Hand-over note, visit to an earthquake research institute

They need a free-fall, pop-up ocean bottom seismometer lander. It is dropped from a ship, sinks on an anchor, records earthquakes for a year, then leaves the anchor on an acoustic command and floats up. They want 20 a year. This is a premium product: a lost instrument takes a year of data with it.

What it must do:
- Work at 4,000 m for 8,760 hours, and stand 0 to 40 °C.
- Carry their three-component seismometer (90 diameter, 100 high, 1.5 kg) and level it within 1° on slopes up to 20°.
- Carry their pressure gauge (62 diameter, 261.5 long, 1.9 kg), 10 kHz transducer (104 diameter), and radio beacon and flasher (43 mm tubes with their own cells).
- Leave the bottom within 90 minutes of the command when all works. One failed release action must not strand it.
- Float with at least 60 N of lift, antenna and flasher above the water.

On deck:
- Ready to drop, it may weigh 140 kg and fill 1.4 by 1.2 m, 0.8 m high, antenna included.
- Launching jolts the anchor's hold at 3 g. People and rails will shove the transducer's surroundings with 300 N and the gauge with 200 N.
- The crew must re-arm the release without opening the dry electronics.

About us: we are a precision machining shop. We have no lathe that swings a large pressure housing, and 20 a year will carry one large forming tool at most.

The designer's answer:

**What the brief comes to**

Pressure at 4,000 m is 1,030 × 9.81 × 4,000 = 40.4 MPa. The freed instrument must still float with a year of cells inside. The anchor comes to about 47 kg, so with two links each must hold 47 × 9.81 × 3 / 2 = 692 N on average. The long bars stand 53 off centre, which brings the link at the antenna's end about 712 N. I rate a link at 700 N, so that rating has to be raised before release.

**Staying dry and staying afloat**

1. *A sphere.* At equal bore stress, a titanium cylinder's tube weighs 70% of the water it displaces, before its ends. A sphere weighs 52%.

2. *500 bore, 11 wall, titanium grade 5.* Stress at the bore is 1.5 × 40.4 × 261³/(261³ − 250³) = 500 MPa, against a yield of 828.
   - Grade 2 yields at 275 MPa, so it would give way near 2,200 m.
   - High-strength aluminium needs a wall of about 19 and floats as well, but a scratched coat would let it pit beside the seal during the year.
   - A 450 bore loses nearly 100 N of lift, more than the roughly 80 N there is.

3. *A closure that the sea shuts.* The whole wall bears metal to metal. A 4 mm O-ring lies outside it in a groove 3.1 deep, squeezed 22%. Two clamp rings and twelve M6 fasteners need to hold the halves together only at the surface. The flanges draw in by about 0.5 at depth, so each bolt passes them in a bay that is open to the rim and is not bent. The bay's 20 radius keeps its root near 600 MPa, an estimate.

4. *One block at the pole.* It takes three connectors, a relief valve and the lifting eye, so the shell has a single bore. The valve opens at 0.35 bar, which is about 8 kN on the closure.

**Letting go of the anchor**

5. *Two links beside the sphere, 596 apart.* One link under the pole would need about 176 of height. The lander would then stand 669 − 32 + 176 = 813, over the limit.

6. *Plates that dissolve.* A hook driven by a shaft from inside needs a moving seal; even a 10 mm shaft is pushed in with 3.2 kN. Instead, release current eats through a bare neck, 2.5 by 2, in a plate of stainless 316. Titanium's oxide film would take about half of the 21.6 V and leave too little current. A neck needs 570 to 870 C; at 0.54 to 0.45 A that is 18 to 32 minutes.

7. *Two plates at each end, either of which frees it.* They hold the two horns of a glass-epoxy yoke, 16 each side of its pin. When one parts, the yoke tips and draws its other horn out of the whole plate. With one plate an end, a burn that fails 2% of the time loses 4% of instruments. With two it is 2 × 0.02² = 0.08%.

8. *A preload that the crew can't overdo.* A wing nut presses seven disc springs until it meets a collar on the rod. That gives about 390 N, 290 to 470 with the parts' scatter.

9. *Frames.* At each end a titanium bracket plate, two legs and a foot carry an acetal release block. The feet stand on acetal pads, which keep titanium off the steel anchor. The pads' slots round the anchor studs let the instrument stand 1.5 aside at most. A release plate can follow inward by 1, until its bar meets the pocket's wall. While the wing nut is slack, the yoke can give 0.5 in its fork and the link head 0.3 in the saddle. That makes 1.8, so the plate can be hooked in plumb. With the instrument 4 aside it would lean, and bending would bring its neck about 170 MPa at preload alone.

**Holding the sensor level**

10. *Driven gimbals.* A free pendulum is simpler. But even with its centre hung 10 below the axis, the 1.5 kg sensor would return with only 0.0026 N m at 1°, which a stiff lead can resist.

11. *One worm drive an axis.* Both axes are alike:
    - Need: 1.5 × 9.81 × 0.010 × sin 20° = 0.05 N m for the sensor, whose middle stands 10 above the axis, plus up to 0.2 from the spring that takes up backlash.
    - Supply: 0.03 N m from the gear motor × 100 × one third = 1 N m. I rate it at 0.5.
    - Speed: 4°/s takes 67 rpm of the motor's 100.
    - Holding: the lead angle is 4.1°, so the worm holds without power.
    - Support: two 695 bearings an axis, and one 683 at the worm's far end.

**A year of current, and the way it floats**

12. *Eight packs for recording.* 0.3 W at 10.8 V for 8,760 h is 243 Ah; with levelling I count 249. The packs give 260 at 0 °C. A ninth pack, of 21.6 V, feeds only transponder and releases, so a flat recorder can't prevent recovery.

13. *Cells as trim.* The packs stand near the equator, most on the transducer's side. The instrument should then float heeled about 80°, antenna up and transducer under water.

14. *A chassis on one foot.* It stands on the lower pole's pad alone and never braces the shrinking shell.

**Standing on deck and on the sea bed**

15. *Anchor.* Square 19 mm bars, 1,178 and 1,036 long, carry two steel ballasts of 14 kg each. Anchor and instrument together weigh about 320 N in water.

16. *Guards.* Six posts and an acetal ring surround the transducer. The shove bends each 18 mm mast with 300 × 238 / 2 = 36 N m, or 65 MPa.

**Making**

- Hemispheres: one forging serves both, with 3 to 4 of stock on every face. They are annealed, milled in circles as no lathe swings them, and ground. The equator is ground last, flat within 0.02.
- Clamp rings: rolled from grade 2 flat bar, so each is split, midway between two bolts.
- Feet, connector block, release blocks, gimbal ring and uprights: milled, with inside corners that suit a cutter.
- Bracket plates, trays, cathodes and release plates: laser-cut flat.
- Legs, posts, pins and worms: turned from bar.
- Yokes: milled wet, as a charred edge would conduct.
- Anchor: sawn stock, welded, painted and joined with U-bolts. A plate with four holes is the gauge for it: it sets the pairs of studs 570 apart within 0.5, as the pads' short slots leave little for errors of pitch.
- Bought: sensor, gauge, transducer, beacon, flasher, wet connectors, relief valve, gear motors, bearings, packs, disc springs, seals and fasteners.

**Leads and cables**

- Inside, the pole leads are 1.2 m long, so the upper half can be set down with every plug in.
- Outside, one cable goes to the gauge and one to the transducer. The release leads fork to four in-line connectors, one for each plate.

**Assembly and service**

1. Weld the anchor, clamp it loosely and fit the saddles. Lay the gauge over the studs' tips and tighten the clamps; fit links and yokes.
2. Build the leveller on the bench.
3. Fit chassis foot, leveller, posts, tray, packs and deck in the lower half.
4. Lay the O-ring, close, clamp and draw a vacuum through the valve.
5. Slide each frame on from the side. Notches in the feet admit a spanner to the ring bolts, so a frame also comes off whole.
6. Fit transducer, gauge, beacon, flasher and harness.
7. On deck, lower the instrument onto the anchor, hook in four new plates, plug them and run up the wing nuts. The sphere stays shut.

**Check against the brief**

- 4,000 m: to be tested. The wall has a factor of 1.65; beside the flange I estimate 600 MPa, a factor of 1.4. Every pair is pressure-tested.
- 8,760 hours: to be tested, as on paper only 4% of the charge is to spare. The plates' bare necks must last as long without crevice corrosion at the paint's edge, which isn't shown either.
- 0 to 40 °C: cells are counted at 0 °C; the rest is to be tested.
- Levelling: the range of 20° is met, with stops at 22°. Accuracy within 1° is to be tested; backlash is about 0.06° before the spring removes it.
- Customer's units: met, all five have seats: a 90.1 cup for the sensor, 43 saddles for beacon and flasher, bands round the 62 gauge, and a plate with four M6 screws under the 104 transducer, whose guard is 118 inside.
- 90 minutes: to be tested. Two burns in turn take 36 to 64 minutes.
- One failed release action: to be tested. Either plate should free its end, once the yoke's tripping is proven. Release pack, controller, transducer and the connector at the pole remain common to all. That stays open: the institute has to say whether a failure there counts too. If so, a second release circuit is needed, which the model lacks.
- 60 N of lift: estimated at 72 to 88 N without the cables, to be tested. Only about 22 N of it reaches the link under the transducer, so tripping there needs a trial.
- Antenna and flasher above water: to be tested; the lamp should stand about 130 clear.
- 140 kg: estimated at 122 kg, above my working figure of 110; to be weighed.
- Deck space: met, at 1,257 by 1,036 over the antenna and under 700 high.
- 3 g on the links: missed at the worst place. While the plates hang plumb, a neck has 356 / 5 = 71 MPa against 205, and the pads' short slots let them be hooked in so. But once the wing nuts are run up, a shove can still shift the instrument by up to 3, from one end of the slots to the other. A plate that then leans, instead of sliding in its way, stands on its bar's end, however little it leans. Bending brings about 170 MPa at preload alone, and 3 g would then pass the yield. A neck that gives way could drop an end of the 47 kg anchor on deck. Before release it has to be worked out how to hold the preloaded instrument against such a shift, or how to keep the pull in the middle of a leaning plate's neck. The model has neither.
- 300 N at the guard: posts and masts hold, with 300 / 6 × 76.5 / 9.56 = 400 MPa at the posts' M6 roots and 65 in the masts, against 828. The masts' upper joints clamp acetal, which creeps, so this is to be tested.
- 200 N on the gauge: to be tested. Level with the clamp rings its bracket has at most 134 MPa against 275, but a shove at the gauge's upper end bends the rod and its sleeves harder.
- Re-arming with the sphere shut: met, at the price of four new plates a dive, and a new anchor with its links and yokes.
- 20 a year with one large forming tool: met, by the shared forging.
- Price: not costed.

design.py (build123d, millimetres) builds the pieces and their assembly, and ends with product, the parts list, where each made piece names the folder of its shop programs. Its other words: bodies: what moves as one, the first standing still; joins: how the copies of a body hold; joints: a tree, each at 0 in the pose drawn; after: joints that move first; holds_by: the pair that keeps a setting, or hand, or load; couples: gears, screws, belts and cables; springs: their two ends; cables: drawn only; order: each copy with the way it comes from, and how far; show: about six seconds of the product at work; comes_out: pulls right out; slack: loose by nature, but captive; yearly: how many are made in a year; spec: the ratings, loads, sizes and flows of such a product; drives: what moves each axis; tolerances: datums, sizes and fits that matter, by piece. Part 1 of 4:

FILE: design.py
"""Free-fall, pop-up ocean bottom seismometer in a 500 mm titanium sphere."""
import functools
import math

from build123d import *


# ---------------------------------------------------------------- sphere
# At 4,000 m the wall carries 500 MPa, and 600 beside the flange. The titanium is grade 5 (Ti-6Al-4V), annealed, with a yield of 828 MPa at least;
# only the clamp rings and the gauge bracket, which are bent cold, are grade 2
# Both halves come from one hot-die forging with 3 to 4 of stock on every face;
# no press here leaves stock and no lathe swings them, so they are milled in circles, ground all over and gauged
CENTRE_Z = 296
R_IN, WALL = 250, 11
R_OUT = R_IN + WALL
FLANGE_R, FLANGE_T, FLANGE_FILLET = 282.5, 8, 2  # flange under the clamp ring
# The whole wall bears metal to metal; seal and locating step lie outside it, in the flange. These faces are ground last, and the groove is lapped, with a round lay
SEAL_FLATNESS, SEAL_RA = 0.02, 0.4
SEAL_ID, SEAL_CORD, SEAL_GROOVE_W, SEAL_GROOVE_H = 525, 4, 5.4, 3.1
STEP_R, STEP_W, STEP_H, STEP_PLAY, STEP_RECESS_W, STEP_RECESS_H = 268.5, 2, 2, 0.15, 3, 2.5
PAD_Z, PAD_BLEND, PAD_SEAT_D, PAD_SEAT_H = 236, 200, 76, 2  # a thick pad inside each pole runs out into the wall on a long radius
PAD_SCREW_R, PAD_THREAD = 27, 9.5
POLE_SEAT_Z, POLE_SEAT_D, POLE_BORE, POLE_THREAD = 264, 78, 26, 14.5  # the raised seat backs the bore from outside, as the pad does from inside
RING_OD, RING_ID, RING_T, RING_CHAMFER = 570, 527, 20, 1
RING_NIP, RING_PLAY = 0.5, 0.3  # each ring stands off the equator, so that both bear on the flanges
RING_TOP = RING_T + RING_NIP
SEAL_R, STEP_RECESS_R = (SEAL_ID + SEAL_CORD) / 2, STEP_R - STEP_PLAY + STEP_RECESS_W / 2
BOLT_R, BOLTS, FIRST_BOLT = 277, 12, 15
# Each bolt passes the flanges in a bay that is open to the rim: at 4,000 m they draw in by 0.5 between the rings, and leave the bolts standing.
# The bay's root lies just inside the bolt, and its wide radius keeps the hoop stress there to 600 MPa
BAY_R, BAY_ROOT = 20, 3.5
BAY_CIRCLE_R = BOLT_R - BAY_ROOT + BAY_R
BRACKET_BOLTS, HOLDER_BOLTS, PLAIN_BOLTS, GAUGE_BOLT = (15, 345, 165, 195), (75, 105, 255, 285), (45, 135, 225), 315

# ---------------------------------------------------------------- connector block
BLOCK_AF, BLOCK_DIAGONAL, BLOCK_H, BLOCK_TURN = 66, 76, 56, 38
BLOCK_SCREW_R, BLOCK_SINK = 29, 7
BLOCK_SPIGOT_D, BLOCK_SPIGOT_H, CHAMBER_D, CHAMBER_H = POLE_BORE - 0.3, 5, 20, 25  # the bore closes 0.12 at depth
POLE_SEAL_ID, POLE_SEAL_CORD, POLE_GROOVE_W, POLE_GROOVE_H = 34, 3, 4, 2.3
PORT_Z, PORT_D, PORT_PITCH, PORT_CORE_D, PORT_L = 19, 12.7, 1.27, 11.45, 12  # ports 1/2-20 UNF
PORT_SEAL_ID, PORT_SEAL_CORD, PORT_GROOVE_W, PORT_GROOVE_H = 16, 1.8, 2.4, 1.4
PORT_HEX, PORT_HEX_H = 22, 11
VENT_CAP_D, VENT_CAP_H = 20, 12
# The fourth port's valve lifts at 0.35 bar over the outside, which is 8 kN on the closure; the purge tool draws it open
RELIEF_BAR, VENT_BORE, VENT_WELL_D, VENT_WELL_H, POPPET_D, POPPET_STEM_D, POPPET_LIFT = 0.35, 6, 14, 3, 12, 3, 1.5
SOCKET_D, SOCKET_L, SOCKET_NOSE_D, SOCKET_NOSE_L = 20, 30, 16, 14
PLUG_D, PLUG_SLEEVE_L, PLUG_TAIL_D, PLUG_L = 25, 48, 14, 82
EYE_D, EYE_SHANK, EYE_COLLAR, EYE_COLLAR_H, EYE_OUTSIDE, EYE_INSIDE, EYE_H = 12, 20.5, 30, 10, 54, 30, 53  # DIN 580 M12
EYE_THREAD, PORT_THREAD, PORT_WAY, PORT_RELIEF, VENT_CHAMFER = 23.5, 16, 26, 2, 1.5
POLE_SEAL_R, PORT_SEAL_R = (POLE_SEAL_ID + POLE_SEAL_CORD) / 2, (PORT_SEAL_ID + PORT_SEAL_CORD) / 2

# ---------------------------------------------------------------- anchor
BAR = 19
CROSS_X, CROSS_L, CROSS_Z = 338, 1036, 14
LONG_Y, LONG_L, LONG_SHIFT = 306, 1178, -53  # the long bars stand out further under the antenna
HOOP_D, HOOP_WALL, HOOP_H = 95, 4, 35
BALLAST_X, BALLAST_D, BALLAST_L = 285, 90, 285
BALLAST_SPOT_D, BALLAST_SPOT_H, BALLAST_THREAD = 26, 2, 27
STUD_Y, STUD_L, STUD_IN, JAM_Z = 102, 180, 21, 166  # each stud is turned by two thin nuts that are jammed at JAM_Z
SADDLE_W, SADDLE_L, SADDLE_T, SADDLE_TOP = 50, 266, 12, 239
CLAMP_SIDE, CLAMP_T, CLAMP_PITCH, CLAMP_CORNER = 56, 4, 34, 3
U_BOLT_D, U_BOLT_OVER = 8, 26
LONG_Z = CROSS_Z + BAR
CLAMP_Z = LONG_Z + BAR

# ---------------------------------------------------------------- frame and releases
BRACKET_T, BRACKET_X, BRACKET_Y, BRACKET_CORNER = 5, 318, 92, 6
CLEAR_R = 263.5  # plates and holders keep outside this circle round the shell
LINK_X, LEG_Y, LEG_D = 298, 75, 18
FOOT_T, FOOT_ROUND, LINK_WAY = 15, 12, 18
# The foot stands well clear of link head and yoke and is open outward, so that the instrument can leave at any tilt.
# Two more notches let a socket spanner reach the ring bolts, and the frame then comes off in one piece
FOOT_NOTCH_IN, FOOT_NOTCH_W, FOOT_NOTCH_CORNER, SPANNER_WAY = -19, 64, 9, 18
SEAT_PAD_T, SEAT_PAD_L, SEAT_PAD_SCREW_X, SEAT_PAD_SCREW_Y = 10, 50, 15, 123
SEAT_PAD_SINK, FOOT_THREAD = 5, 9
# A stud's tip stands in a flared slot, which finds it from 5 aside, and leaves play along x for the anchor's pitch and the shell's shrinking.
# The instrument can stand 1.5 aside in it; a release plate can follow inward by 1, and yoke and link head give 0.8 while slack, so it can be hooked in plumb
SEAT_SLOT_PLAY, SEAT_FLARE, SEAT_FLARE_H = 1, 30, 8
FOOT_Z = SADDLE_TOP + SEAT_PAD_T
BRACKET_Z = CENTRE_Z + RING_TOP
BRACKET_TOP = BRACKET_Z + BRACKET_T
LEG_L = BRACKET_Z - FOOT_Z - FOOT_T
RELEASE_IN, RELEASE_OUT, RELEASE_Y = -32, 35, 52  # from the tension rod
RELEASE_H = 54
LOW_RELEASE_H = 28  # the block under the transducer
RELEASE_FOOT_Y, RELEASE_FOOT_T, RELEASE_SCREW_X, RELEASE_SCREW_Y = 64, 8, 12, 58
POCKET_IN, POCKET_FLOOR, POCKET_CORNER, PLATE_WAY_L, PLATE_WAY_W = -15, 8, 5.5, 16, 4
FLUSH_IN, FLUSH_OUT, FLUSH_Y = 13, 27, 36  # slot that lets sea water through
LID_IN, LID_Y, LID_T, LID_SCREW_X, LID_SCREW_Y, LID_THREAD = -47, 50, 5, (-20, 6), 43, 13
# At each end two release plates hang by their bars from the block's floor, and each holds one horn of a yoke that rocks in the anchor's link head.
# Whichever parts, the yoke tips and draws its other horn out of the plate that is left. Both pigtails stay with the instrument,
# and nothing of the anchor stands in a bore of it, whichever end lets go first
PLATE_T, PLATE_W, PLATE_BAR_L, PLATE_BAR_H, PLATE_CORNER, NECK_Z, NECK_W, NECK_H, NECK_BARE = 2, 12, 28, 12, 1, 280, 2.5, 4, 2
PLATE_Y, WINDOW_W, WINDOW_H, SILL_H, PLATE_SWING = 16, 5, 9, 5, 7  # a plate swings so far outward in its way, to be hooked over its horn
# The yoke is drawn about its eye. A horn is level where its plate bears, so the pull keeps the plate plumb; its tip has a lead-in and no barb
YOKE_T, YOKE_HUB_D, YOKE_TOP, YOKE_TOP_W = 3, 20, 14, 16
HORN_Z, HORN_ROOT, HORN_LEVEL, HORN_TIP, HORN_LEAD, HORN_TIP_H, HORN_FILLET, HORN_ROUND = 6, 12, 18, 21, 0.3, 3, 2.5, 1
PLATE_Z = BRACKET_TOP + POCKET_FLOOR
TERMINAL_H, LUG_D, LUG_T, LUG_L, LUG_BARREL_D, LUG_BARREL_L = 8, 6, 0.8, 13, 3.2, 6
POTTING_BACK, POTTING_FRONT, POTTING_W, POTTING_T = 7, 17, 13, 6  # about the terminal's screw
CATHODE_L, CATHODE_H, CATHODE_T, CATHODE_SCREW_Y, CATHODE_DROP = 60, 16, 4, 20, 9
# The pin is plain through the fork and into its far cheek, and bends with 18 MPa at the link's rating
LINK_PIN_Z, LINK_PIN_D, LINK_PIN_L, LINK_PIN_PLAIN, LINK_PIN_OUT, LINK_EYE_D, LINK_PIN_PLAY = 259, 10, 21, 13, 27, 10.5, 0.2
LINK_PIN_HEAD_D, LINK_PIN_HEAD_H, LINK_PIN_SLOT_W, LINK_PIN_SLOT_H = 14, 6, 2, 2.5
# So far a yoke has tipped and the instrument risen when it is free; further on, the yoke meets the fork's floor
YOKE_FREE, YOKE_RISE, YOKE_STOP = 40, 10, 64
YOKE_Z = LINK_PIN_Z + (LINK_EYE_D - LINK_PIN_D) / 2
# The link head is drawn about its pin. Its flats stand in the saddle, so that the wing nut can't twist the yoke
HEAD_D, HEAD_CAP, HEAD_SHOULDER, HEAD_END, HEAD_CHAMFER, HEAD_FLATS, HEAD_FORK_W, HEAD_FORK_H = 24, 11, -17, -42, 2, 17, 4, 22
HEAD_THREAD, HEAD_ROD_IN, KEYHOLE_PLAY, KEYHOLE_CORNER = 22, 20, 0.6, 3.5
CUP_SPACER_D, CUP_SPACER_BORE, CUP_SPACER_L, CUP_SPACER_FLOOR, CUP_SPACER_HOLE = 35, 25, 17, 4, 17  # round the head's end, under the saddle
# The wing nut runs up against the rod's collar, inside seven disc springs, and has then pressed them to 390 N (290 to 470 as the lengths stray).
# More torque only locks it there. A link is rated 700 N, half the anchor's weight at 3 g
DISCS, DISC_OD, DISC_ID, DISC_T, DISC_FREE, DISC_PRESS, LINK_RATING = 7, 31.5, 16.3, 0.8, 1.85, 0.3, 700
DISC_H = DISC_FREE - DISC_PRESS
CUP_SPACER_Z = SADDLE_TOP - SADDLE_T - CUP_SPACER_L
WING_NUT_Z = CUP_SPACER_Z - DISCS * DISC_H
ROD_COLLAR_D, ROD_COLLAR_L, ROD_TAIL_L, ROD_RELIEF = 16, LINK_PIN_Z + HEAD_END - WING_NUT_Z, 34, 3

# ---------------------------------------------------------------- transducer
MAST_D, MAST_L, MAST_THREAD = 18, 132, 22
SONAR_X, SONAR_D, SONAR_H, SONAR_SCREW_R, SONAR_TAIL_D = 350, 104, 74, 38, 20
SONAR_BASE_H, SONAR_CAP_D, SONAR_CAP_T = 14, 98, 4
SEAT_T, SEAT_IN, SEAT_Y, SEAT_KNEE, SEAT_OUT, SEAT_NOSE_Y = 30, -82, 88, 15, 74, 48
GUARD_OD, GUARD_ID, GUARD_T, GUARD_EDGE, GUARD_SINK = 158, 118, 15, 3, 7
GUARD_POST_R, GUARD_POSTS, GUARD_POST_D, GUARD_POST_L = 69, 6, 8, 69
GUARD_STUD_L, GUARD_STUD_RELIEF, GUARD_POST_THREAD, GUARD_SEAT_THREAD = 14, 1.5, 12, 17
SEAT_Z, SEAT_BORE = BRACKET_TOP + MAST_L, SONAR_TAIL_D + 1

# ---------------------------------------------------------------- beacon, flasher and gauge
TUBE_D, TUBE_Y, TUBE_FROM, TUBE_TO, TUBE_CAP_L = 43, 315, -236, 122, 26
FLASHER_HEAD_L, LENS_L = 34, 66
END_THREAD_D, END_THREAD_L, END_PITCH = 33, 10, 1.5  # caps and lens screw on
ANTENNA_BASE_L, ANTENNA_CONE_L, WHIP_D, WHIP_L, WHIP_DROOP = 78, 56, 8, 362, 11.5
WHIP_TIP_D, WHIP_IN, WHIP_TAPE_L = 6, 4, 80
HOLDER_L, HOLDER_T, HOLDER_BACK, HOLDER_WEB = 200, 25, 252, 4
HOLDER_SLEEVE_D, HOLDER_HOLE_D, HOLDER_NIP = 10, 10.2, 0.2  # a ring bolt nips the holder, then bears on its sleeve
TIE_W, TIE_T, TIE_SLOT_L, TIE_SLOT_W = 7.6, 1.6, 14, 5
TIE_X, STRAP_X = (-45, 0, 45), (-82, 82)
HOLDER_FRONT = TUBE_Y - TUBE_D / 2 + 3
TUBE_Z = CENTRE_Z - RING_TOP - HOLDER_T / 2
GAUGE_D, GAUGE_L, GAUGE_HEAD_D, GAUGE_HEAD_L, GAUGE_TAPER_L, GAUGE_BOTTOM = 62, 261.5, 88, 26, 22, -99
GAUGE_NECK_D, GAUGE_NECK_L, GAUGE_CAP_H, GAUGE_SCREW_R, GAUGE_SCREWS = 28, 18, 10, 34, 6
RAIL_W, RAIL_T, RAIL_BEND_R, RAIL_GAP, RAIL_TAB = 40, 3, 6, 15, 10  # bracket behind the gauge
SLEEVE_D, SLEEVE_L, GAUGE_ROD_L = 12, 60, 190
BAND_W, BAND_Z = 16, (-64, -9, 46)
GAUGE_R = BOLT_R + RAIL_GAP + RAIL_T + GAUGE_D / 2

# ---------------------------------------------------------------- rope and tapes
ROPE_D, ROPE_HEADING, ROPE_TILT = 9, -116, 40  # the rope lies on a great circle, highest at that heading
TAPE_T, TAPE_ALONG, TAPE_ACROSS, TAPE_AT = 0.4, 23, 30, (-8, 32)  # degrees of the sphere
REFLECTOR_SIZE, REFLECTORS = 10, ((-174, 46), (-173, 34), (95, 56))
BLOCK_TAPE_L, BLOCK_TAPE_H, BLOCK_TAPE_Z = 64, 45, 6  # reflector on the tall block; as glue is weak on acetal, the cathode's screws go through it
WHIPPING_D, WHIPPING_L = 13, 50

# ---------------------------------------------------------------- outside harness
# Places on the shell are longitude, latitude and the bearing from east toward north
MOULD_D, MOULD_L, MOULD_AT = 20, 70, ((6, 42, -90), (65, 37, 0))
INLINE_D, INLINE_SLEEVE_D, INLINE_L, INLINE_PIN_D, INLINE_PIN_L = 16, 19, 36, 7, 12
INLINE_AT = ((30, 11, 180), (30, 16, 180), (150, 11, -5), (150, 16, -5))  # one for each release plate, behind the sphere
CLIP_W, CLIP_T, CLIP_PAD, CLIP_LIFT, CLIP_AT = 12, 1.2, 19, 1.5, -9  # clips keep moulds and connectors from knocking on the shell in a current
HARNESS_TIE_T, HARNESS_TIE_HEAD, HARNESS_TIE_HEAD_H, HARNESS_TIE_BITE = 1.2, 11, 6, 0.5
LEAD_D, SONAR_CABLE_D, GAUGE_CABLE_D = 5, 7, 11
LEAD_TIE_AT = ((88, 34, -20), (103, 30, -22), (127, 20, -28))

# ---------------------------------------------------------------- chassis, all of it
PILOT_D, PILOT_H, HUB_D, HUB_H, HUB_PLATE_D, HUB_PLATE_T, HUB_GRIP = PAD_SEAT_D - 1, 4, 100, 20, 210, 8, 8
POST_AF, POST_L, POST_STUD_L, POST_RELIEF, POST_THREAD, TRAY_POST_R = 12, 66, 11, 1.5, 15, 97
TRAY_POST_AF, TRAY_POST_L = 17, 126
TRAY_ID, TRAY_OD, TRAY_T, TRAY_LOBE_D, LOBE_CORNER = 176, 308, 4, 104, 6  # tray and retainer reach out only where a pack stands
PACKS, PACK_R, PACK_H, CELL_D, PACK_BORE = 8, 142, 64, 34, 15
PACK_VOLTS, RELEASE_VOLTS = 10.8, 21.6
CUSHION_D, CUSHION_T = 84, 3
RETAINER_ID, RETAINER_T = 200, 3
DECK_D, DECK_T, DECK_WAY_D, DECK_WAY_R = 316, 6, 26, 104
BAG_L, BAG_W, BAG_T, BAG_R = 70, 36, 14, 122  # the clock's reserve pack stands opposite the desiccant, and is as wide
BOARD_T, BOARD_HOLE_D, BOARD_HOLE_R = 1.6, 3.2, 50
RECORDER_D, TRANSPONDER_D, LEVELLING_D = 180, 150, 120  # each board's sockets stand outside the board above
STANDOFF_M = 3  # both threads, major diameter
STANDOFF_PITCH = 0.5  # thread pitch
STANDOFF_L = 20  # length of the hexagon, the height that it gives
STANDOFF_STUD = 6  # stud length
STANDOFF_AF = 5.5  # width across flats
STANDOFF_DEPTH = 6  # female thread depth
HUB_Z = CENTRE_Z - PAD_Z - PAD_SEAT_H
HUB_TOP = HUB_Z + HUB_H + HUB_PLATE_T
TRAY_Z = HUB_TOP + TRAY_POST_L
RETAINER_Z = TRAY_Z + TRAY_T + POST_L
DECK_Z = RETAINER_Z + RETAINER_T + POST_L
RECORDER_Z = DECK_Z + DECK_T + STANDOFF_L
TRANSPONDER_Z = RECORDER_Z + BOARD_T + STANDOFF_L
LEVELLING_Z = TRANSPONDER_Z + BOARD_T + STANDOFF_L
POST_ANGLES = [360 / PACKS * (k + 0.5) for k in range(PACKS)]
# All packs stand near the equator, most of them on the transducer's side, and balance the gauge. The freed instrument has about 80 N of lift and floats at a heel
# of 80 degrees: the antenna stands up, the lamp is 130 over the water and clear of the sphere's top, and the transducer hangs under it
LOW_PACKS, HIGH_PACKS, RELEASE_PACK = POST_ANGLES[:3], [*POST_ANGLES[:3], *POST_ANGLES[6:]], POST_ANGLES[7]
RECORDER_PACKS = len(LOW_PACKS + HIGH_PACKS)
# Sockets stand on a circle near each board's edge, at these angles
RECORDER_SOCKET_R, TRANSPONDER_SOCKET_R, LEVELLING_SOCKET_R = 82, 67, 50
RECORDER_SOCKETS = {**{f"pack {k + 1}": a for k, a in enumerate([*LOW_PACKS, 38, 52, 140, *POST_ANGLES[6:]])},
                    "sensor": 90, "gauge": 315, "transponder": 0, "reserve": 30, "leveller": 270}
TRANSPONDER_SOCKETS = {"pack": 340, "recorder": 290, "releases": 20, "transducer": 100, "deck test": 200}
LEVELLING_SOCKETS = {"outer limits": 15, "inner motor": 75, "inner limits": 105, "recorder": 165, "case tilt": 255, "cradle tilt": 285, "outer motor": 345}

# ---------------------------------------------------------------- leveller, all of it
SENSOR_D, SENSOR_H, SENSOR_DROP, SENSOR_PLUG_D, SENSOR_PLUG_H = 90, 100, 40, 16, 8
TILT_RANGE, STOP_ANGLE, LIMIT_ANGLE = 20, 22, 21
BASE_D, BASE_ID, BASE_T, BASE_SINK, BASE_SCREW_R, FLOOR = 160, 104, 6, 2.6, 74, -77
GIMBAL_Z = HUB_TOP + BASE_T - FLOOR
GIMBAL_OD, GIMBAL_ID, GIMBAL_H, GIMBAL_NOTCH, GIMBAL_CORNER = 138, 110, 18, 24, 4.5
CUP_OD, CUP_PLAY, CUP_FLOOR, CUP_HOLE, CUP_TOP, BOSS_W, BOSS_CORNER, CLAMP_SCREW_Z = 95, 0.1, 3, 70, 20, 30, 5.5, 14.5
TILT_L, TILT_W, TILT_H, TILT_SCREW, TILT_ON_CRADLE, TILT_ON_BASE = 26, 10, 6, 9.5, 51.5, 67
# Each drive has a frame of its own: x outward along the axis from the sector's seat, y along the worm
OUTER_SEAT, INNER_SEAT = 61, 53
MODULE, TEETH, WORM_PITCH_D, BACKLASH, PRESSURE_ANGLE = 0.8, 100, 11.2, 0.08, 20
WORM_LEAD = math.pi * MODULE
LEAD_ANGLE = math.degrees(math.atan(MODULE / WORM_PITCH_D))
WORM_Z = -(MODULE * TEETH + WORM_PITCH_D) / 2
SECTOR_T, SECTOR_ANGLE, SECTOR_HUB_L, SECTOR_HUB_H, SECTOR_SCREW_Y, SECTOR_SINK = 4, 27, 29, 12, 9, 2
STOP_R, STOP_SLOT_W, MAGNET_R = 30, 3.4, 25
MAGNET_REACH = 2.8  # a limit switch trips this far before the magnet faces it; it is set by screwing it in or out
CHEEK_IN, CHEEK_OUT, CHEEK_Y, CHEEK_TOP, CHEEK_FOOT_Y, CHEEK_CORNER = 5, 16, 15, 11, 20, 3.5
RELIEF_X, RELIEF_TOP, RELIEF_BOTTOM, RELIEF_END = 9, -34, -57, -60
EAR_X, EAR_Y, EAR_TOP, EAR_BOTTOM = -4.5, -9.5, -40.6, -53
CHEEK_SCREW_Y, CHEEK_DOWEL_Y, HANGER_SCREW_X, HANGER_SCREW_Y = 7, 15, 10, 11
CHEEK_THREAD, CHEEK_DOWEL_DEPTH, HANGER_THREAD, SMALL_THREAD, MAGNET_D, MAGNET_H, MAGNET_PLAY = 11, 7.5, 8, 6, 2, 2, 0.1
PIVOT_BEARING, PIVOT_SHOULDER_X, PIVOT_SHOULDER_D = (5, 13, 4), 7, 10.6  # bearing 695
WORM_BEARING, WORM_SHOULDER_D = (3, 7, 3), 5.5  # bearing 683
BEARING_PRESS, DOWEL_PRESS, GLUE_PLAY, SLIP = 0.01, 0.02, 0.02, 0.02
PIN_SPIGOT, PIN_RELIEF, PIN_THREAD_END, PIN_HEAD_D, PIN_HEAD_H, PIN_SLOT_W, PIN_SLOT_H = 1.5, 1.2, 7, 7.4, 3, 1.2, 1.3
PIN_TAKE_UP, DOWEL_SLOT_L = 0.5, 4  # room under the idle pin, and the slot for an upright's second dowel
WORM_FROM, WORM_TO, WORM_HUB_D, WORM_HUB_END, WORM_NOSE_D, WORM_SET_Y, WORM_BORE_L = -5, 3.5, 9, 8.5, 4.2, 6, 9
MOTOR_Y, MOTOR_PLATE_T, MOTOR_PLATE_H, MOTOR_PLATE_SCREW_X, MOTOR_PLATE_SCREW_Z = 12, 1.5, 11, 12.5, 2.6
N20_W = 12  # width
N20_H = 10  # thickness over the flats
N20_GEARS = 9  # gearbox length
N20_CAN = 15  # motor length behind the gearbox
N20_BACK = 32  # length behind the front, terminals or encoder included
N20_SHAFT = 3  # shaft diameter
N20_FLAT = 2.5  # shaft over its flat
N20_SHAFT_L = 10  # shaft length from the front
N20_BOSS = 4  # boss round the shaft, diameter
N20_BOSS_H = 0.8  # boss height
N20_APART = 9  # the two M1.6 threads, centre to centre
N20_ENCODER = 12  # width of the encoder's board, 0 without
# A spring on each axis holds the sector against one flank of the worm, with 0.06 to 0.2 N m over the whole range
SPRING_WIRE, SPRING_D, SPRING_COILS, SPRING_FREE, SPRING_L = 0.6, 5, 30, 26, 40
HOOK_POST_D, HOOK_POST_L, HOOK_POST_STUD, HOOK_H, HOOK_GROOVE_D, HOOK_GROOVE_W = 4, 10, 5, 7.5, 2.4, 1.2
RING_ARM, CRADLE_ARM, HOOK_ON_RING = 20, 16, (-39, -52)
WORM_X, WORM_END, WORM_NOSE_L = SECTOR_T / 2, EAR_Y - WORM_BEARING[2] - 0.5, 1
CHEEK_MID = (CHEEK_IN + CHEEK_OUT) / 2
PLATE_SEAT_Y = MOTOR_Y - MOTOR_PLATE_T

CLEARANCE = {1.6: 1.8, 2.5: 2.9, 3: 3.4, 4: 4.5, 5: 5.5, 6: 6.6, 8: 9, 10: 11, 12: 13}
COUNTERBORE = {3: 6.5, 4: 8, 6: 11}
LEAD_IN, CHAMFER = 0.3, 0.5
PITCH = {1.6: 0.35, 2.5: 0.45, 3: 0.5, 4: 0.7, 5: 0.8, 6: 1, 8: 1.25, 10: 1.5, 12: 1.75}
UP = (Align.CENTER, Align.CENTER, Align.MIN)
DOWN = (Align.CENTER, Align.CENTER, Align.MAX)
SIDES = (1, -1)
CUT = Mode.SUBTRACT


def polar(r, angle):
    return r * math.cos(math.radians(angle)), r * math.sin(math.radians(angle))


def circle_of(r, count, first=0):
    return [polar(r, first + 360 * k / count) for k in range(count)]


def facing(point, way):
    """A place at point whose z axis looks that way."""
    return Location(Plane(point, z_dir=way))


def bore(points, d, depth, way=(0, 0, -1)):
    """Holes of diameter d that start at the points and run that way."""
    with Locations(*[facing(p, way) for p in points]):
        Cylinder(d / 2, depth, align=UP, mode=CUT)


def seat(points, d, depth, way=(0, 0, -1)):
    """Holes that something fits into, each with its lead-in."""
    bore(points, d, depth, way)
    with Locations(*[facing(p, way) for p in points]):
        Cone(d / 2 + LEAD_IN, d / 2, LEAD_IN, align=UP, mode=CUT)


def at_height(points, z):
    return [(x, y, z) for x, y in points]


def turned(*outline):
    """Adds a body of revolution about z from its (radius, height) corners."""
    with BuildSketch(Plane.XZ) as section:
        Polygon(*outline, align=None)
    revolve(section.sketch, Axis.Z)


def hexagon(across, low, high):
    with BuildSketch(Plane.XY.offset(low)) as flats:
        RegularPolygon(across / 2, 6, major_radius=False)
    extrude(flats.sketch, high - low)


def annulus(r, width, height, mode=CUT, plane=Plane.XY):
    """A round groove or rib about the plane's origin; r is its middle."""
    with BuildSketch(plane) as ring:
        Circle(r + width / 2)
        Circle(r - width / 2, mode=CUT)
    extrude(ring.sketch, height, mode=mode)


def stud_outline(d, length, relief):
    """Corners of a threaded stud under z = 0, with its relief and its lead-in."""
    core = d / 2 - 0.7 * (PORT_PITCH if d == PORT_D else PITCH[d])
    lead = d / 2 - core
    return [(0, -length), (core, -length), (d / 2, lead - length), (d / 2, -relief), (core, -relief), (core, 0)]


# ================================================================ sphere
def touching(r, point):
    """Where a line from that point, clockwise round the centre, touches the circle r."""
    return polar(r, math.degrees(math.atan2(point[1], point[0]) - math.acos(r / math.hypot(*point))))


def shell_section():
    """Half section of a hemisphere with its pole up. The seat on the pole stands on a cone that touches the sphere."""
    pad_edge, root = (math.sqrt(R_IN**2 - PAD_Z**2), PAD_Z), (math.sqrt(R_OUT**2 - FLANGE_T**2), FLANGE_T)
    rim = (POLE_SEAT_D / 2, POLE_SEAT_Z)
    with BuildSketch(Plane.XZ) as section:
        with BuildLine():
            Polyline(root, (FLANGE_R, FLANGE_T), (FLANGE_R, 0), (R_IN, 0))
            RadiusArc((R_IN, 0), pad_edge, -R_IN)
            Polyline(pad_edge, (0, PAD_Z), (0, POLE_SEAT_Z), rim, touching(R_OUT, rim))
            RadiusArc(touching(R_OUT, rim), root, R_OUT)
        make_face()
        for corner, radius in ((root, FLANGE_FILLET), (pad_edge, PAD_BLEND)):
            fillet(section.vertices().sort_by_distance((*corner, 0))[0], radius)
    return section.sketch


PAD_SCREWS = circle_of(PAD_SCREW_R, 4)
BLOCK_SCREWS, POLE_SCREWS = circle_of(BLOCK_SCREW_R, 4, 45), circle_of(BLOCK_SCREW_R, 4, 45 + BLOCK_TURN)
RING_HOLES = circle_of(BOLT_R, BOLTS, FIRST_BOLT)


def bolt_bays():
    with BuildSketch() as bays:
        with PolarLocations(BAY_CIRCLE_R, BOLTS, FIRST_BOLT):
            Circle(BAY_R)
    extrude(bays.sketch, FLANGE_T, mode=CUT)


def make_lower_hemisphere():
    with BuildPart() as shell:
        revolve(shell_section(), Axis.Z)
        annulus(STEP_R + STEP_W / 2, STEP_W, -STEP_H, Mode.ADD)
        annulus(SEAL_R, SEAL_GROOVE_W, SEAL_GROOVE_H)
        bore([(0, 0, PAD_Z + PAD_SEAT_H)], PAD_SEAT_D, 2 * PAD_SEAT_H)
        bolt_bays()
        bore(at_height(PAD_SCREWS, PAD_Z + PAD_SEAT_H), 6, PAD_THREAD, (0, 0, 1))
    return shell.part


def make_upper_hemisphere():
    with BuildPart() as shell:
        revolve(shell_section(), Axis.Z)
        annulus(STEP_RECESS_R, STEP_RECESS_W, STEP_RECESS_H)
        seat([(0, 0, POLE_SEAT_Z)], POLE_BORE, POLE_SEAT_Z - PAD_Z)
        bore(at_height(POLE_SCREWS, POLE_SEAT_Z), 6, POLE_THREAD)
        bolt_bays()
    return shell.part


def make_clamp_ring():
    """A split ring: its ends butt midway between two bolts."""
    inner, outer, rebate, c = RING_ID / 2, RING_OD / 2, FLANGE_R + RING_PLAY, RING_CHAMFER
    with BuildPart() as ring:
        turned((rebate, 0), (outer - c, 0), (outer, c), (outer, RING_T - c), (outer - c, RING_T), (inner, RING_T),
               (inner, FLANGE_T - RING_NIP), (rebate, FLANGE_T - RING_NIP))
        bore(at_height(RING_HOLES, RING_T), CLEARANCE[6], RING_T)
    return ring.part


def make_connector_block():
    with BuildPart() as block:
        with BuildSketch():
            Rectangle(BLOCK_AF, BLOCK_AF)
            Rectangle(BLOCK_DIAGONAL, BLOCK_DIAGONAL, rotation=45, mode=Mode.INTERSECT)
        extrude(amount=BLOCK_H)
        Cylinder(BLOCK_SPIGOT_D / 2, BLOCK_SPIGOT_H, align=DOWN)
        chamfer(block.edges().group_by(Axis.Z)[0], CHAMFER)
        annulus(POLE_SEAL_R, POLE_GROOVE_W, POLE_GROOVE_H)
        bore([(0, 0, CHAMBER_H)], CHAMBER_D, CHAMBER_H + BLOCK_SPIGOT_H)
        for x, y in circle_of(1, 4):
            mouth = [(x * BLOCK_AF / 2, y * BLOCK_AF / 2, PORT_Z)]
            bore(mouth, PORT_D, PORT_THREAD, (-x, -y, 0))
            bore(mouth, PORT_CORE_D, PORT_WAY, (-x, -y, 0))
            annulus(PORT_SEAL_R, PORT_GROOVE_W, PORT_GROOVE_H, plane=Plane(mouth[0], z_dir=(-x, -y, 0)))
        bore(at_height(BLOCK_SCREWS, BLOCK_H), CLEARANCE[6], BLOCK_H)
        bore(at_height(BLOCK_SCREWS, BLOCK_H), COUNTERBORE[6], BLOCK_SINK)
        bore([(0, 0, BLOCK_H)], EYE_D, EYE_THREAD)
    return block.part


# ================================================================ anchor
def make_cross_bar():
    with BuildPart() as bar:
        Box(BAR, CROSS_L, BAR, align=UP)
    return bar.part


def make_long_bar():
    with BuildPart() as bar:
        Box(LONG_L, BAR, BAR, align=UP)
    return bar.part


def make_corner_ring():
    with BuildPart() as ring:
        with BuildSketch():
            Circle(HOOP_D / 2)
            Circle(HOOP_D / 2 - HOOP_WALL, mode=CUT)
        extrude(amount=HOOP_H)
    return ring.part


STUDS = [(0, s * STUD_Y) for s in SIDES]


def make_ballast():
    with BuildPart() as ballast:
        Cylinder(BALLAST_D / 2, BALLAST_L, rotation=(90, 0, 0))
        bore(at_height(STUDS, BALLAST_D / 2), BALLAST_SPOT_D, BALLAST_SPOT_H)
        bore(at_height(STUDS, BALLAST_D / 2 - BALLAST_SPOT_H), 12, BALLAST_THREAD)
    return ballast.part


def make_saddle():
    with BuildPart() as saddle:
        Box(SADDLE_W, SADDLE_L, SADDLE_T, align=DOWN)
        bore(at_height(STUDS, 0), 12, SADDLE_T)
        with BuildSketch():
            with Locations((LINK_X - BALLAST_X, 0)):
                RectangleRounded(HEAD_FLATS + KEYHOLE_PLAY, HEAD_D + KEYHOLE_PLAY, KEYHOLE_CORNER)
        extrude(amount=-SADDLE_T, mode=CUT)
    return saddle.part


def make_clamp_plate():
    with BuildPart() as plate:
        with BuildSketch():
            RectangleRounded(CLAMP_SIDE, CLAMP_SIDE, CLAMP_CORNER)
            with GridLocations(CLAMP_PITCH, CLAMP_PITCH, 2, 2):
                Circle(CLEARANCE[8] / 2, mode=CUT)
        extrude(amount=CLAMP_T)
    return plate.part


# ================================================================ frame and releases
LEGS = [(LINK_X, s * LEG_Y) for s in SIDES]
RELEASE_SCREWS = [(a * RELEASE_SCREW_X, b * RELEASE_SCREW_Y) for a in SIDES for b in SIDES]
LID_SCREWS = [(x, s * LID_SCREW_Y) for x in LID_SCREW_X for s in SIDES]
BRACKET_HOLES = [polar(BOLT_R, s * FIRST_BOLT) for s in SIDES]
PLATE_WAYS = [(0, s * PLATE_Y) for s in SIDES]
PLATE_DROP = PLATE_Z - YOKE_Z - HORN_Z  # from the underside of its bar to the sill of its window
PAD_FIXINGS = [(s * SEAT_PAD_SCREW_X, SEAT_PAD_SCREW_Y) for s in SIDES]


def make_bracket_plate():
    """Drawn about the sphere's axis."""
    with BuildPart() as plate:
        with BuildSketch() as outline:
            Rectangle(BRACKET_X, 2 * BRACKET_Y, align=(Align.MIN, Align.CENTER))
            Circle(CLEAR_R, mode=CUT)
            fillet(outline.vertices(), BRACKET_CORNER)
        extrude(amount=BRACKET_T)
        bore(at_height(BRACKET_HOLES, BRACKET_T), CLEARANCE[6], BRACKET_T)
        bore(at_height(LEGS, BRACKET_T), CLEARANCE[8], BRACKET_T)
        bore([(LINK_X + x, y, BRACKET_T) for x, y in PLATE_WAYS], LINK_WAY, BRACKET_T)
        bore([(LINK_X + x, y, BRACKET_T) for x, y in RELEASE_SCREWS], 5, BRACKET_T)
    return plate.part


def sleeve(outside, inside, length):
    with BuildPart() as tube:
        Cylinder(outside / 2, length, align=UP)
        chamfer(tube.edges().filter_by(GeomType.CIRCLE), CHAMFER)
        bore([(0, 0, length)], inside, length)
    return tube.part


def make_leg():
    return sleeve(LEG_D, CLEARANCE[8], LEG_L)


def make_tension_spacer():
    with BuildPart() as cup:
        add(sleeve(CUP_SPACER_D, CUP_SPACER_HOLE, CUP_SPACER_L))
        seat([(0, 0, CUP_SPACER_L)], CUP_SPACER_BORE, CUP_SPACER_L - CUP_SPACER_FLOOR)
    return cup.part


def make_tension_rod():
    """Drawn from the wing nut's face. Its collar guides the disc springs and stops the nut."""
    r = ROD_COLLAR_D / 2
    upper = [(x, ROD_COLLAR_L - z) for x, z in stud_outline(12, HEAD_ROD_IN, ROD_RELIEF)]
    with BuildPart() as part:
        turned(*stud_outline(12, ROD_TAIL_L, ROD_RELIEF), (r - CHAMFER, 0), (r, CHAMFER), (r, ROD_COLLAR_L), *upper[::-1])
    return part.part


def make_foot():
    link = LINK_X - BALLAST_X
    with BuildPart() as foot:
        Box(SADDLE_W, SADDLE_L, FOOT_T, align=UP)
        fillet(foot.edges().filter_by(Axis.X).group_by(Axis.Z)[-1], FOOT_ROUND)
        with BuildSketch():
            with Locations((-BALLAST_X, 0)):
                Circle(CLEAR_R)
            with Locations((link + FOOT_NOTCH_IN, 0)):
                RectangleRounded(SADDLE_W, FOOT_NOTCH_W, FOOT_NOTCH_CORNER, align=(Align.MIN, Align.CENTER))
            with Locations(*[(x - BALLAST_X - SPANNER_WAY / 2, y) for x, y in BRACKET_HOLES]):
                SlotCenterToCenter(SPANNER_WAY, SPANNER_WAY)
        extrude(amount=FOOT_T, mode=CUT)
        bore([(link, s * LEG_Y, FOOT_T) for s in SIDES], CLEARANCE[8], FOOT_T)
        bore([(x, s * y, 0) for x, y in PAD_FIXINGS for s in SIDES], 4, FOOT_THREAD, (0, 0, 1))
    return foot.part


def make_seating_pad():
    """Drawn about the foot's middle. The anchor stud's tip locates it."""
    with BuildPart() as pad:
        with Locations((0, (SADDLE_L - SEAT_PAD_L) / 2)):
            Box(SADDLE_W, SEAT_PAD_L, SEAT_PAD_T, align=UP)
        for flare, depth in ((0, SEAT_PAD_T), (SEAT_FLARE, SEAT_FLARE_H)):
            with BuildSketch():
                with Locations((0, STUD_Y)):
                    SlotCenterToCenter(2 * SEAT_SLOT_PLAY, CLEARANCE[12] + 2 * depth * math.tan(math.radians(flare)))
            extrude(amount=depth, taper=flare, mode=CUT)
        bore(at_height(PAD_FIXINGS, SEAT_PAD_T), CLEARANCE[4], SEAT_PAD_T)
        bore(at_height(PAD_FIXINGS, 0), COUNTERBORE[4], SEAT_PAD_SINK, (0, 0, 1))
    return pad.part


def release_block(height, lid):
    """Drawn about the tension rod, x outward."""
    length, middle = RELEASE_OUT - RELEASE_IN, (RELEASE_OUT + RELEASE_IN) / 2
    with BuildPart() as block:
        with Locations((middle, 0)):
            Box(length, 2 * RELEASE_Y, height, align=UP)
            Box(length, 2 * RELEASE_FOOT_Y, RELEASE_FOOT_T, align=UP)
        with BuildSketch(Plane.XY.offset(POCKET_FLOOR)):
            with Locations(((POCKET_IN + FLUSH_OUT) / 2, 0)):
                RectangleRounded(FLUSH_OUT - POCKET_IN, 2 * FLUSH_Y, POCKET_CORNER)
        extrude(amount=height, mode=CUT)
        with BuildSketch():
            with Locations(((FLUSH_IN + FLUSH_OUT) / 2, 0)):
                RectangleRounded(FLUSH_OUT - FLUSH_IN, 2 * FLUSH_Y, POCKET_CORNER)
            with Locations(*PLATE_WAYS):
                SlotOverall(PLATE_WAY_L, PLATE_WAY_W)
        extrude(amount=POCKET_FLOOR, mode=CUT)
        bore(at_height(RELEASE_SCREWS, RELEASE_FOOT_T), CLEARANCE[5], RELEASE_FOOT_T)
        bore([(RELEASE_OUT, s * CATHODE_SCREW_Y, height - CATHODE_DROP) for s in SIDES], CLEARANCE[4], RELEASE_OUT - FLUSH_OUT, (-1, 0, 0))
        if lid:
            bore(at_height(LID_SCREWS, height), 4, LID_THREAD)
    return block.part


def make_release_block():
    return release_block(RELEASE_H, lid=True)


def make_low_release_block():
    return release_block(LOW_RELEASE_H, lid=False)


def make_release_lid():
    with BuildPart() as lid:
        with BuildSketch():
            with Locations(((LID_IN + FLUSH_IN) / 2, 0)):
                RectangleRounded(FLUSH_IN - LID_IN, 2 * LID_Y, 2)
            with Locations(*LID_SCREWS):
                Circle(CLEARANCE[4] / 2, mode=CUT)
        extrude(amount=LID_T)
    return lid.part


def make_release_plate():
    """Stainless, which dissolves as an anode. Painted but for its terminal and a band round the neck, which the release current eats through
    in about 25 minutes. y = 0 is the underside of its bar.
    Its pigtail is screwed on and potted at the bench, and tested for leaks; on deck it is only dropped in, hooked on and plugged."""
    with BuildPart() as plate:
        with BuildSketch():
            RectangleRounded(PLATE_BAR_L, PLATE_BAR_H, PLATE_CORNER, align=(Align.CENTER, Align.MIN))
            with Locations((0, PLATE_BAR_H)):
                RectangleRounded(PLATE_W, PLATE_BAR_H + PLATE_DROP + SILL_H, PLATE_CORNER, align=(Align.CENTER, Align.MAX))
            with Locations(*[(s * PLATE_W, NECK_Z - PLATE_Z) for s in SIDES]):
                SlotOverall(2 * PLATE_W - NECK_W, NECK_H, mode=CUT)
            with Locations((0, -PLATE_DROP)):
                RectangleRounded(WINDOW_W, WINDOW_H, PLATE_CORNER, align=(Align.CENTER, Align.MIN), mode=CUT)
            with Locations((0, TERMINAL_H)):
                Circle(CLEARANCE[3] / 2, mode=CUT)
        extrude(amount=PLATE_T / 2, both=True)
    return plate.part


def make_release_yoke():
    """Of an insulator, so that each plate burns by itself. It is level only while both plates hold it, and stays on the sea floor with the anchor."""
    root = (HORN_ROOT, HORN_Z)
    half = [touching(YOKE_HUB_D / 2, root), root, (HORN_LEVEL, HORN_Z), (HORN_TIP, HORN_Z + HORN_LEAD), (HORN_TIP, HORN_Z + HORN_TIP_H),
            (YOKE_TOP_W / 2, YOKE_TOP)]
    with BuildPart() as yoke:
        with BuildSketch() as outline:
            with BuildLine():
                horns = Polyline(*half, *[(-x, y) for x, y in half[::-1]])
                ThreePointArc(horns @ 1, (0, -YOKE_HUB_D / 2), horns @ 0)
            make_face()
            for x, radius in ((HORN_ROOT, HORN_FILLET), (HORN_TIP, HORN_ROUND)):
                fillet([v for v in outline.vertices() if abs(abs(v.X) - x) < 0.01], radius)
            Circle(LINK_EYE_D / 2, mode=CUT)
        extrude(amount=YOKE_T / 2, both=True)
    return yoke.part


def make_cathode():
    with BuildPart() as cathode:
        with BuildSketch():
            RectangleRounded(CATHODE_L, CATHODE_H, 2)
        extrude(amount=CATHODE_T)
        bore([(s * CATHODE_SCREW_Y, 0, CATHODE_T) for s in SIDES], 4, CATHODE_T)
        bore([(0, 0, CATHODE_T)], 3, CATHODE_T)
    return cathode.part

def make_link_head():
    """A fork on the steel rod, in which the yoke rocks. The pin lies along x, at z = 0; while the link is slack, the shoulder rests on the saddle."""
    r, flat = HEAD_D / 2, HEAD_FLATS / 2
    with BuildPart() as head:
        turned((0, HEAD_END), (r - CHAMFER, HEAD_END), (r, HEAD_END + CHAMFER), (r, HEAD_CAP - HEAD_CHAMFER), (r - HEAD_CHAMFER, HEAD_CAP), (0, HEAD_CAP))
        split(bisect_by=Plane.YZ.offset(flat), keep=Keep.BOTTOM)
        with Locations((-flat, 0, HEAD_SHOULDER)):
            Box(r, HEAD_D, HEAD_SHOULDER - HEAD_END, align=(Align.MAX, Align.CENTER, Align.MAX), mode=CUT)
        with Locations((0, 0, HEAD_CAP)):
            Box(HEAD_FORK_W, HEAD_D, HEAD_FORK_H, align=DOWN, mode=CUT)
        seat([(flat, 0, 0)], LINK_PIN_D + LINK_PIN_PLAY, LINK_PIN_PLAIN, (-1, 0, 0))
        bore([(0, 0, 0)], LINK_PIN_D, r, (-1, 0, 0))
        bore([(0, 0, HEAD_END)], 12, HEAD_THREAD, (0, 0, 1))
    return head.part


def make_link_pin():
    """A shackle's pin, of an insulator, so that the release current has no other way than the neck."""
    r, head, lead = LINK_PIN_D / 2, LINK_PIN_HEAD_D / 2, 0.7 * PITCH[LINK_PIN_D]
    with BuildPart() as pin:
        turned((0, -LINK_PIN_L), (r - lead, -LINK_PIN_L), (r, lead - LINK_PIN_L), (r, 0), (head, 0), (head, LINK_PIN_HEAD_H), (0, LINK_PIN_HEAD_H))
        with Locations((0, 0, LINK_PIN_HEAD_H)):
            Box(2 * LINK_PIN_HEAD_D, LINK_PIN_SLOT_W, LINK_PIN_SLOT_H, align=DOWN, mode=CUT)
    return pin.part


# ================================================================ transducer
GUARD_HOLES = circle_of(GUARD_POST_R, GUARD_POSTS, 30)
SONAR_SCREWS = circle_of(SONAR_SCREW_R, 4, 45)


def make_transducer_post():
    with BuildPart() as post:
        Cylinder(MAST_D / 2, MAST_L, align=UP)
        chamfer(post.edges().filter_by(GeomType.CIRCLE), CHAMFER)
        bore([(0, 0, MAST_L)], 10, MAST_THREAD)
        bore([(0, 0, 0)], 8, MAST_THREAD, (0, 0, 1))
    return post.part


def make_transducer_seat():
    half = [(SEAT_IN, SEAT_Y), (SEAT_KNEE, SEAT_Y), (SEAT_OUT, SEAT_NOSE_Y)]
    with BuildPart() as plate:
        with BuildSketch():
            Polygon(*[(x, -y) for x, y in half], *half[::-1], align=None)
        extrude(amount=SEAT_T)
        bore([(LINK_X - SONAR_X, s * LEG_Y, SEAT_T) for s in SIDES], CLEARANCE[10], SEAT_T)
        bore(at_height(SONAR_SCREWS, SEAT_T), CLEARANCE[6], SEAT_T)
        bore([(0, 0, SEAT_T)], SEAT_BORE, SEAT_T)
        bore(at_height(GUARD_HOLES, SEAT_T), 6, GUARD_SEAT_THREAD)
    return plate.part


def make_guard_ring():
    with BuildPart() as ring:
        Cylinder(GUARD_OD / 2, GUARD_T, align=UP)
        fillet(ring.edges().sort_by(Axis.Z)[-1], GUARD_EDGE)
        bore([(0, 0, GUARD_T)], GUARD_ID, GUARD_T)
        bore(at_height(GUARD_HOLES, GUARD_T), CLEARANCE[4], GUARD_T)
        bore(at_height(GUARD_HOLES, GUARD_T), COUNTERBORE[4], GUARD_SINK)
    return ring.part


def make_guard_post():
    with BuildPart() as post:
        turned(*stud_outline(6, GUARD_STUD_L, GUARD_STUD_RELIEF), (GUARD_POST_D / 2, 0), (GUARD_POST_D / 2, GUARD_POST_L), (0, GUARD_POST_L))
        bore([(0, 0, GUARD_POST_L)], 4, GUARD_POST_THREAD)
    return post.part


# ================================================================ holders
HOLDER_SLOT_Y = TUBE_Y - TUBE_D / 2 - HOLDER_WEB - TIE_SLOT_W / 2


def make_tube_holder():
    """Drawn about the sphere's axis, on the +y side, with the tube's axis at z = 0."""
    with BuildPart() as holder:
        with BuildSketch():
            with Locations((0, HOLDER_BACK)):
                Rectangle(HOLDER_L, HOLDER_FRONT - HOLDER_BACK, align=(Align.CENTER, Align.MIN))
            Circle(CLEAR_R, mode=CUT)
            with Locations(*[(x, HOLDER_SLOT_Y) for x in TIE_X + STRAP_X]):
                SlotOverall(TIE_SLOT_L, TIE_SLOT_W, mode=CUT)
        extrude(amount=HOLDER_T / 2, both=True)
        bore([(-HOLDER_L / 2, TUBE_Y, 0)], TUBE_D, HOLDER_L, (1, 0, 0))
        bore(at_height([polar(BOLT_R, 90 + s * FIRST_BOLT) for s in SIDES], HOLDER_T / 2), HOLDER_HOLE_D, HOLDER_T)
    return holder.part


def make_holder_sleeve():
    return sleeve(HOLDER_SLEEVE_D, CLEARANCE[6], HOLDER_T - HOLDER_NIP)


RAIL_H = RING_TOP + SLEEVE_L


def make_gauge_bracket():
    """Drawn about its rod, x outward."""
    with BuildPart() as bracket:
        with BuildSketch(Plane.XZ):
            with Locations((RAIL_GAP + RAIL_T, 0)):
                RectangleRounded(4 * RAIL_GAP, 2 * (RAIL_H + RAIL_T), RAIL_BEND_R + RAIL_T, align=(Align.MAX, Align.CENTER))
            with Locations((RAIL_GAP, 0)):
                RectangleRounded(4 * RAIL_GAP, 2 * RAIL_H, RAIL_BEND_R, align=(Align.MAX, Align.CENTER), mode=CUT)
        extrude(amount=RAIL_W / 2, both=True)
        split(bisect_by=Plane.YZ.offset(-RAIL_TAB))
        bore([(0, 0, RAIL_H + RAIL_T)], CLEARANCE[6], 2 * (RAIL_H + RAIL_T))
    return bracket.part


def make_gauge_sleeve():
    return sleeve(SLEEVE_D, CLEARANCE[6], SLEEVE_L)


# ================================================================ chassis
TRAY_POSTS = circle_of(TRAY_POST_R, 4)
PACK_POSTS = [polar(PACK_R, a) for a in POST_ANGLES]
DECK_POSTS = [polar(PACK_R, a) for a in sorted({*POST_ANGLES[::2], *HIGH_PACKS})]
RETAINER_SCREWS = [p for p in PACK_POSTS if p not in DECK_POSTS]
BASE_SCREWS = circle_of(BASE_SCREW_R, 4, 45)
BOARD_HOLES = circle_of(BOARD_HOLE_R, 4, 45)


def make_chassis_foot():
    """Stands on the pole's pad alone, so that the chassis never braces the shrinking shell."""
    pilot, hub, top = PILOT_D / 2, HUB_D / 2, HUB_H + HUB_PLATE_T
    with BuildPart() as foot:
        turned((0, 0), (pilot - CHAMFER, 0), (pilot, CHAMFER), (pilot, PILOT_H), (hub, PILOT_H), (hub, HUB_H), (HUB_PLATE_D / 2, HUB_H),
               (HUB_PLATE_D / 2, top), (0, top))
        bore(at_height(PAD_SCREWS, top), CLEARANCE[6], top)
        bore(at_height(PAD_SCREWS, top), COUNTERBORE[6], top - HUB_GRIP)
        bore(at_height(TRAY_POSTS, top), 6, HUB_PLATE_T)
        bore(at_height(BASE_SCREWS, top), 4, HUB_PLATE_T)
    return foot.part


def hexagon_post(across, length):
    with BuildPart() as post:
        hexagon(across, 0, length)
        turned(*stud_outline(6, POST_STUD_L, POST_RELIEF), (0, 0))
        bore([(0, 0, length)], 6, POST_THREAD)
    return post.part


def make_chassis_post():
    return hexagon_post(POST_AF, POST_L)


def make_tray_post():
    return hexagon_post(TRAY_POST_AF, TRAY_POST_L)


def flat_ring(outside, inside, thickness, holes, lobe=0, packs=()):
    with BuildPart() as ring:
        with BuildSketch() as outline:
            Circle(outside / 2)
            if packs:
                with Locations(*[polar(PACK_R, a) for a in packs]):
                    Circle(lobe / 2)
                fillet([v for v in outline.vertices() if any(abs(math.dist((v.X, v.Y), polar(PACK_R, a)) - lobe / 2) < 0.01 for a in packs)
                        and abs(math.hypot(v.X, v.Y) - outside / 2) < 0.01], LOBE_CORNER)
            Circle(inside / 2, mode=CUT)
            if holes:
                with Locations(*holes):
                    Circle(CLEARANCE[6] / 2, mode=CUT)
        extrude(amount=thickness)
    return ring.part


def make_battery_tray():
    return flat_ring(TRAY_OD, TRAY_ID, TRAY_T, TRAY_POSTS + PACK_POSTS, TRAY_LOBE_D, [RELEASE_PACK, *LOW_PACKS])


def make_pack_retainer():
    return flat_ring(TRAY_OD, RETAINER_ID, RETAINER_T, PACK_POSTS, CUSHION_D, HIGH_PACKS)


def make_pack_cushion():
    return flat_ring(CUSHION_D, PACK_BORE, CUSHION_T, [])


def make_deck():
    with BuildPart() as deck:
        with BuildSketch():
            Circle(DECK_D / 2)
            with Locations(*DECK_POSTS):
                Circle(CLEARANCE[6] / 2, mode=CUT)
            with GridLocations(0, DECK_D, 1, 2):
                SlotCenterToCenter(DECK_D - 2 * DECK_WAY_R, DECK_WAY_D, rotation=90, mode=CUT)  # open to the rim, for the leads from below
            with Locations(*[(a * BAG_R + s * (BAG_W + DECK_T) / 2, 0) for a in SIDES for s in SIDES]):
                SlotOverall(TIE_SLOT_L, DECK_T, rotation=90, mode=CUT)
        extrude(amount=DECK_T)
        bore(at_height(BOARD_HOLES, DECK_T), 3, DECK_T)
    return deck.part


def round_board(d):
    with BuildPart() as board:
        with BuildSketch():
            Circle(d / 2)
            with Locations(*BOARD_HOLES):
                Circle(BOARD_HOLE_D / 2, mode=CUT)
        extrude(amount=BOARD_T)
    return board.part


def make_recorder_board():
    return round_board(RECORDER_D)


def make_transponder_board():
    return round_board(TRANSPONDER_D)


def make_levelling_board():
    return round_board(LEVELLING_D)


# ================================================================ leveller
LIMITS = [polar(MAGNET_R, -90 + s * (LIMIT_ANGLE + math.degrees(MAGNET_REACH / MAGNET_R))) for s in SIDES]
UPRIGHT_SCREWS = [(a * (OUTER_SEAT + CHEEK_MID), b * CHEEK_SCREW_Y) for a in SIDES for b in SIDES]
UPRIGHT_DOWELS = [(a * (OUTER_SEAT + CHEEK_MID), b * CHEEK_DOWEL_Y) for a in SIDES for b in SIDES]
HANGER_SCREWS = [(s * HANGER_SCREW_Y, -INNER_SEAT - HANGER_SCREW_X) for s in SIDES]
MOTOR_PLATE_SCREWS = [(MOTOR_PLATE_SCREW_X, WORM_Z + s * MOTOR_PLATE_SCREW_Z) for s in SIDES]
GIMBAL_END = INNER_SEAT + CHEEK_OUT - 1
# Where the springs' posts stand: in the idle drive's frame on the upright, in the gimbal's on ring and cradle
UPRIGHT_HOOK, RING_END_HOOK = (CHEEK_MID, CHEEK_Y, -SPRING_L), (-OUTER_SEAT - SECTOR_T, -RING_ARM, 0)
RING_TOP_HOOK, CRADLE_HOOK = (*HOOK_ON_RING, GIMBAL_H / 2), (0, -INNER_SEAT, CRADLE_ARM)


def make_leveller_base():
    with BuildPart() as base:
        Cylinder(BASE_D / 2, BASE_T, align=UP)
        bore([(0, 0, BASE_T)], BASE_ID, BASE_T)
        bore(at_height(BASE_SCREWS + UPRIGHT_SCREWS, BASE_T), CLEARANCE[4], BASE_T)
        bore(at_height(UPRIGHT_SCREWS, 0), COUNTERBORE[4], BASE_SINK, (0, 0, 1))
        bore(at_height(UPRIGHT_DOWELS, BASE_T), 3 - DOWEL_PRESS, BASE_T)
        bore([(s * TILT_SCREW, TILT_ON_BASE, BASE_T) for s in SIDES], 2.5, BASE_T)
    return base.part


def pivot_seat(point, way, depth):
    """Seat for a pivot bearing, entered at point, with a shoulder for the outer ring."""
    seat([point], PIVOT_BEARING[1] - BEARING_PRESS, depth, way)
    bore([point], PIVOT_SHOULDER_D, depth + PIVOT_SHOULDER_X - CHEEK_IN, way)


def pin_socket(point, way, proud, wall):
    """Socket and thread for a pivot pin. proud: how far an idle face stands beyond the sector's seat; its socket is the deeper one."""
    seat([point], PIVOT_BEARING[0], proud + PIN_SPIGOT + (PIN_TAKE_UP if proud else 0), way)
    bore([point], 3, proud + wall, way)
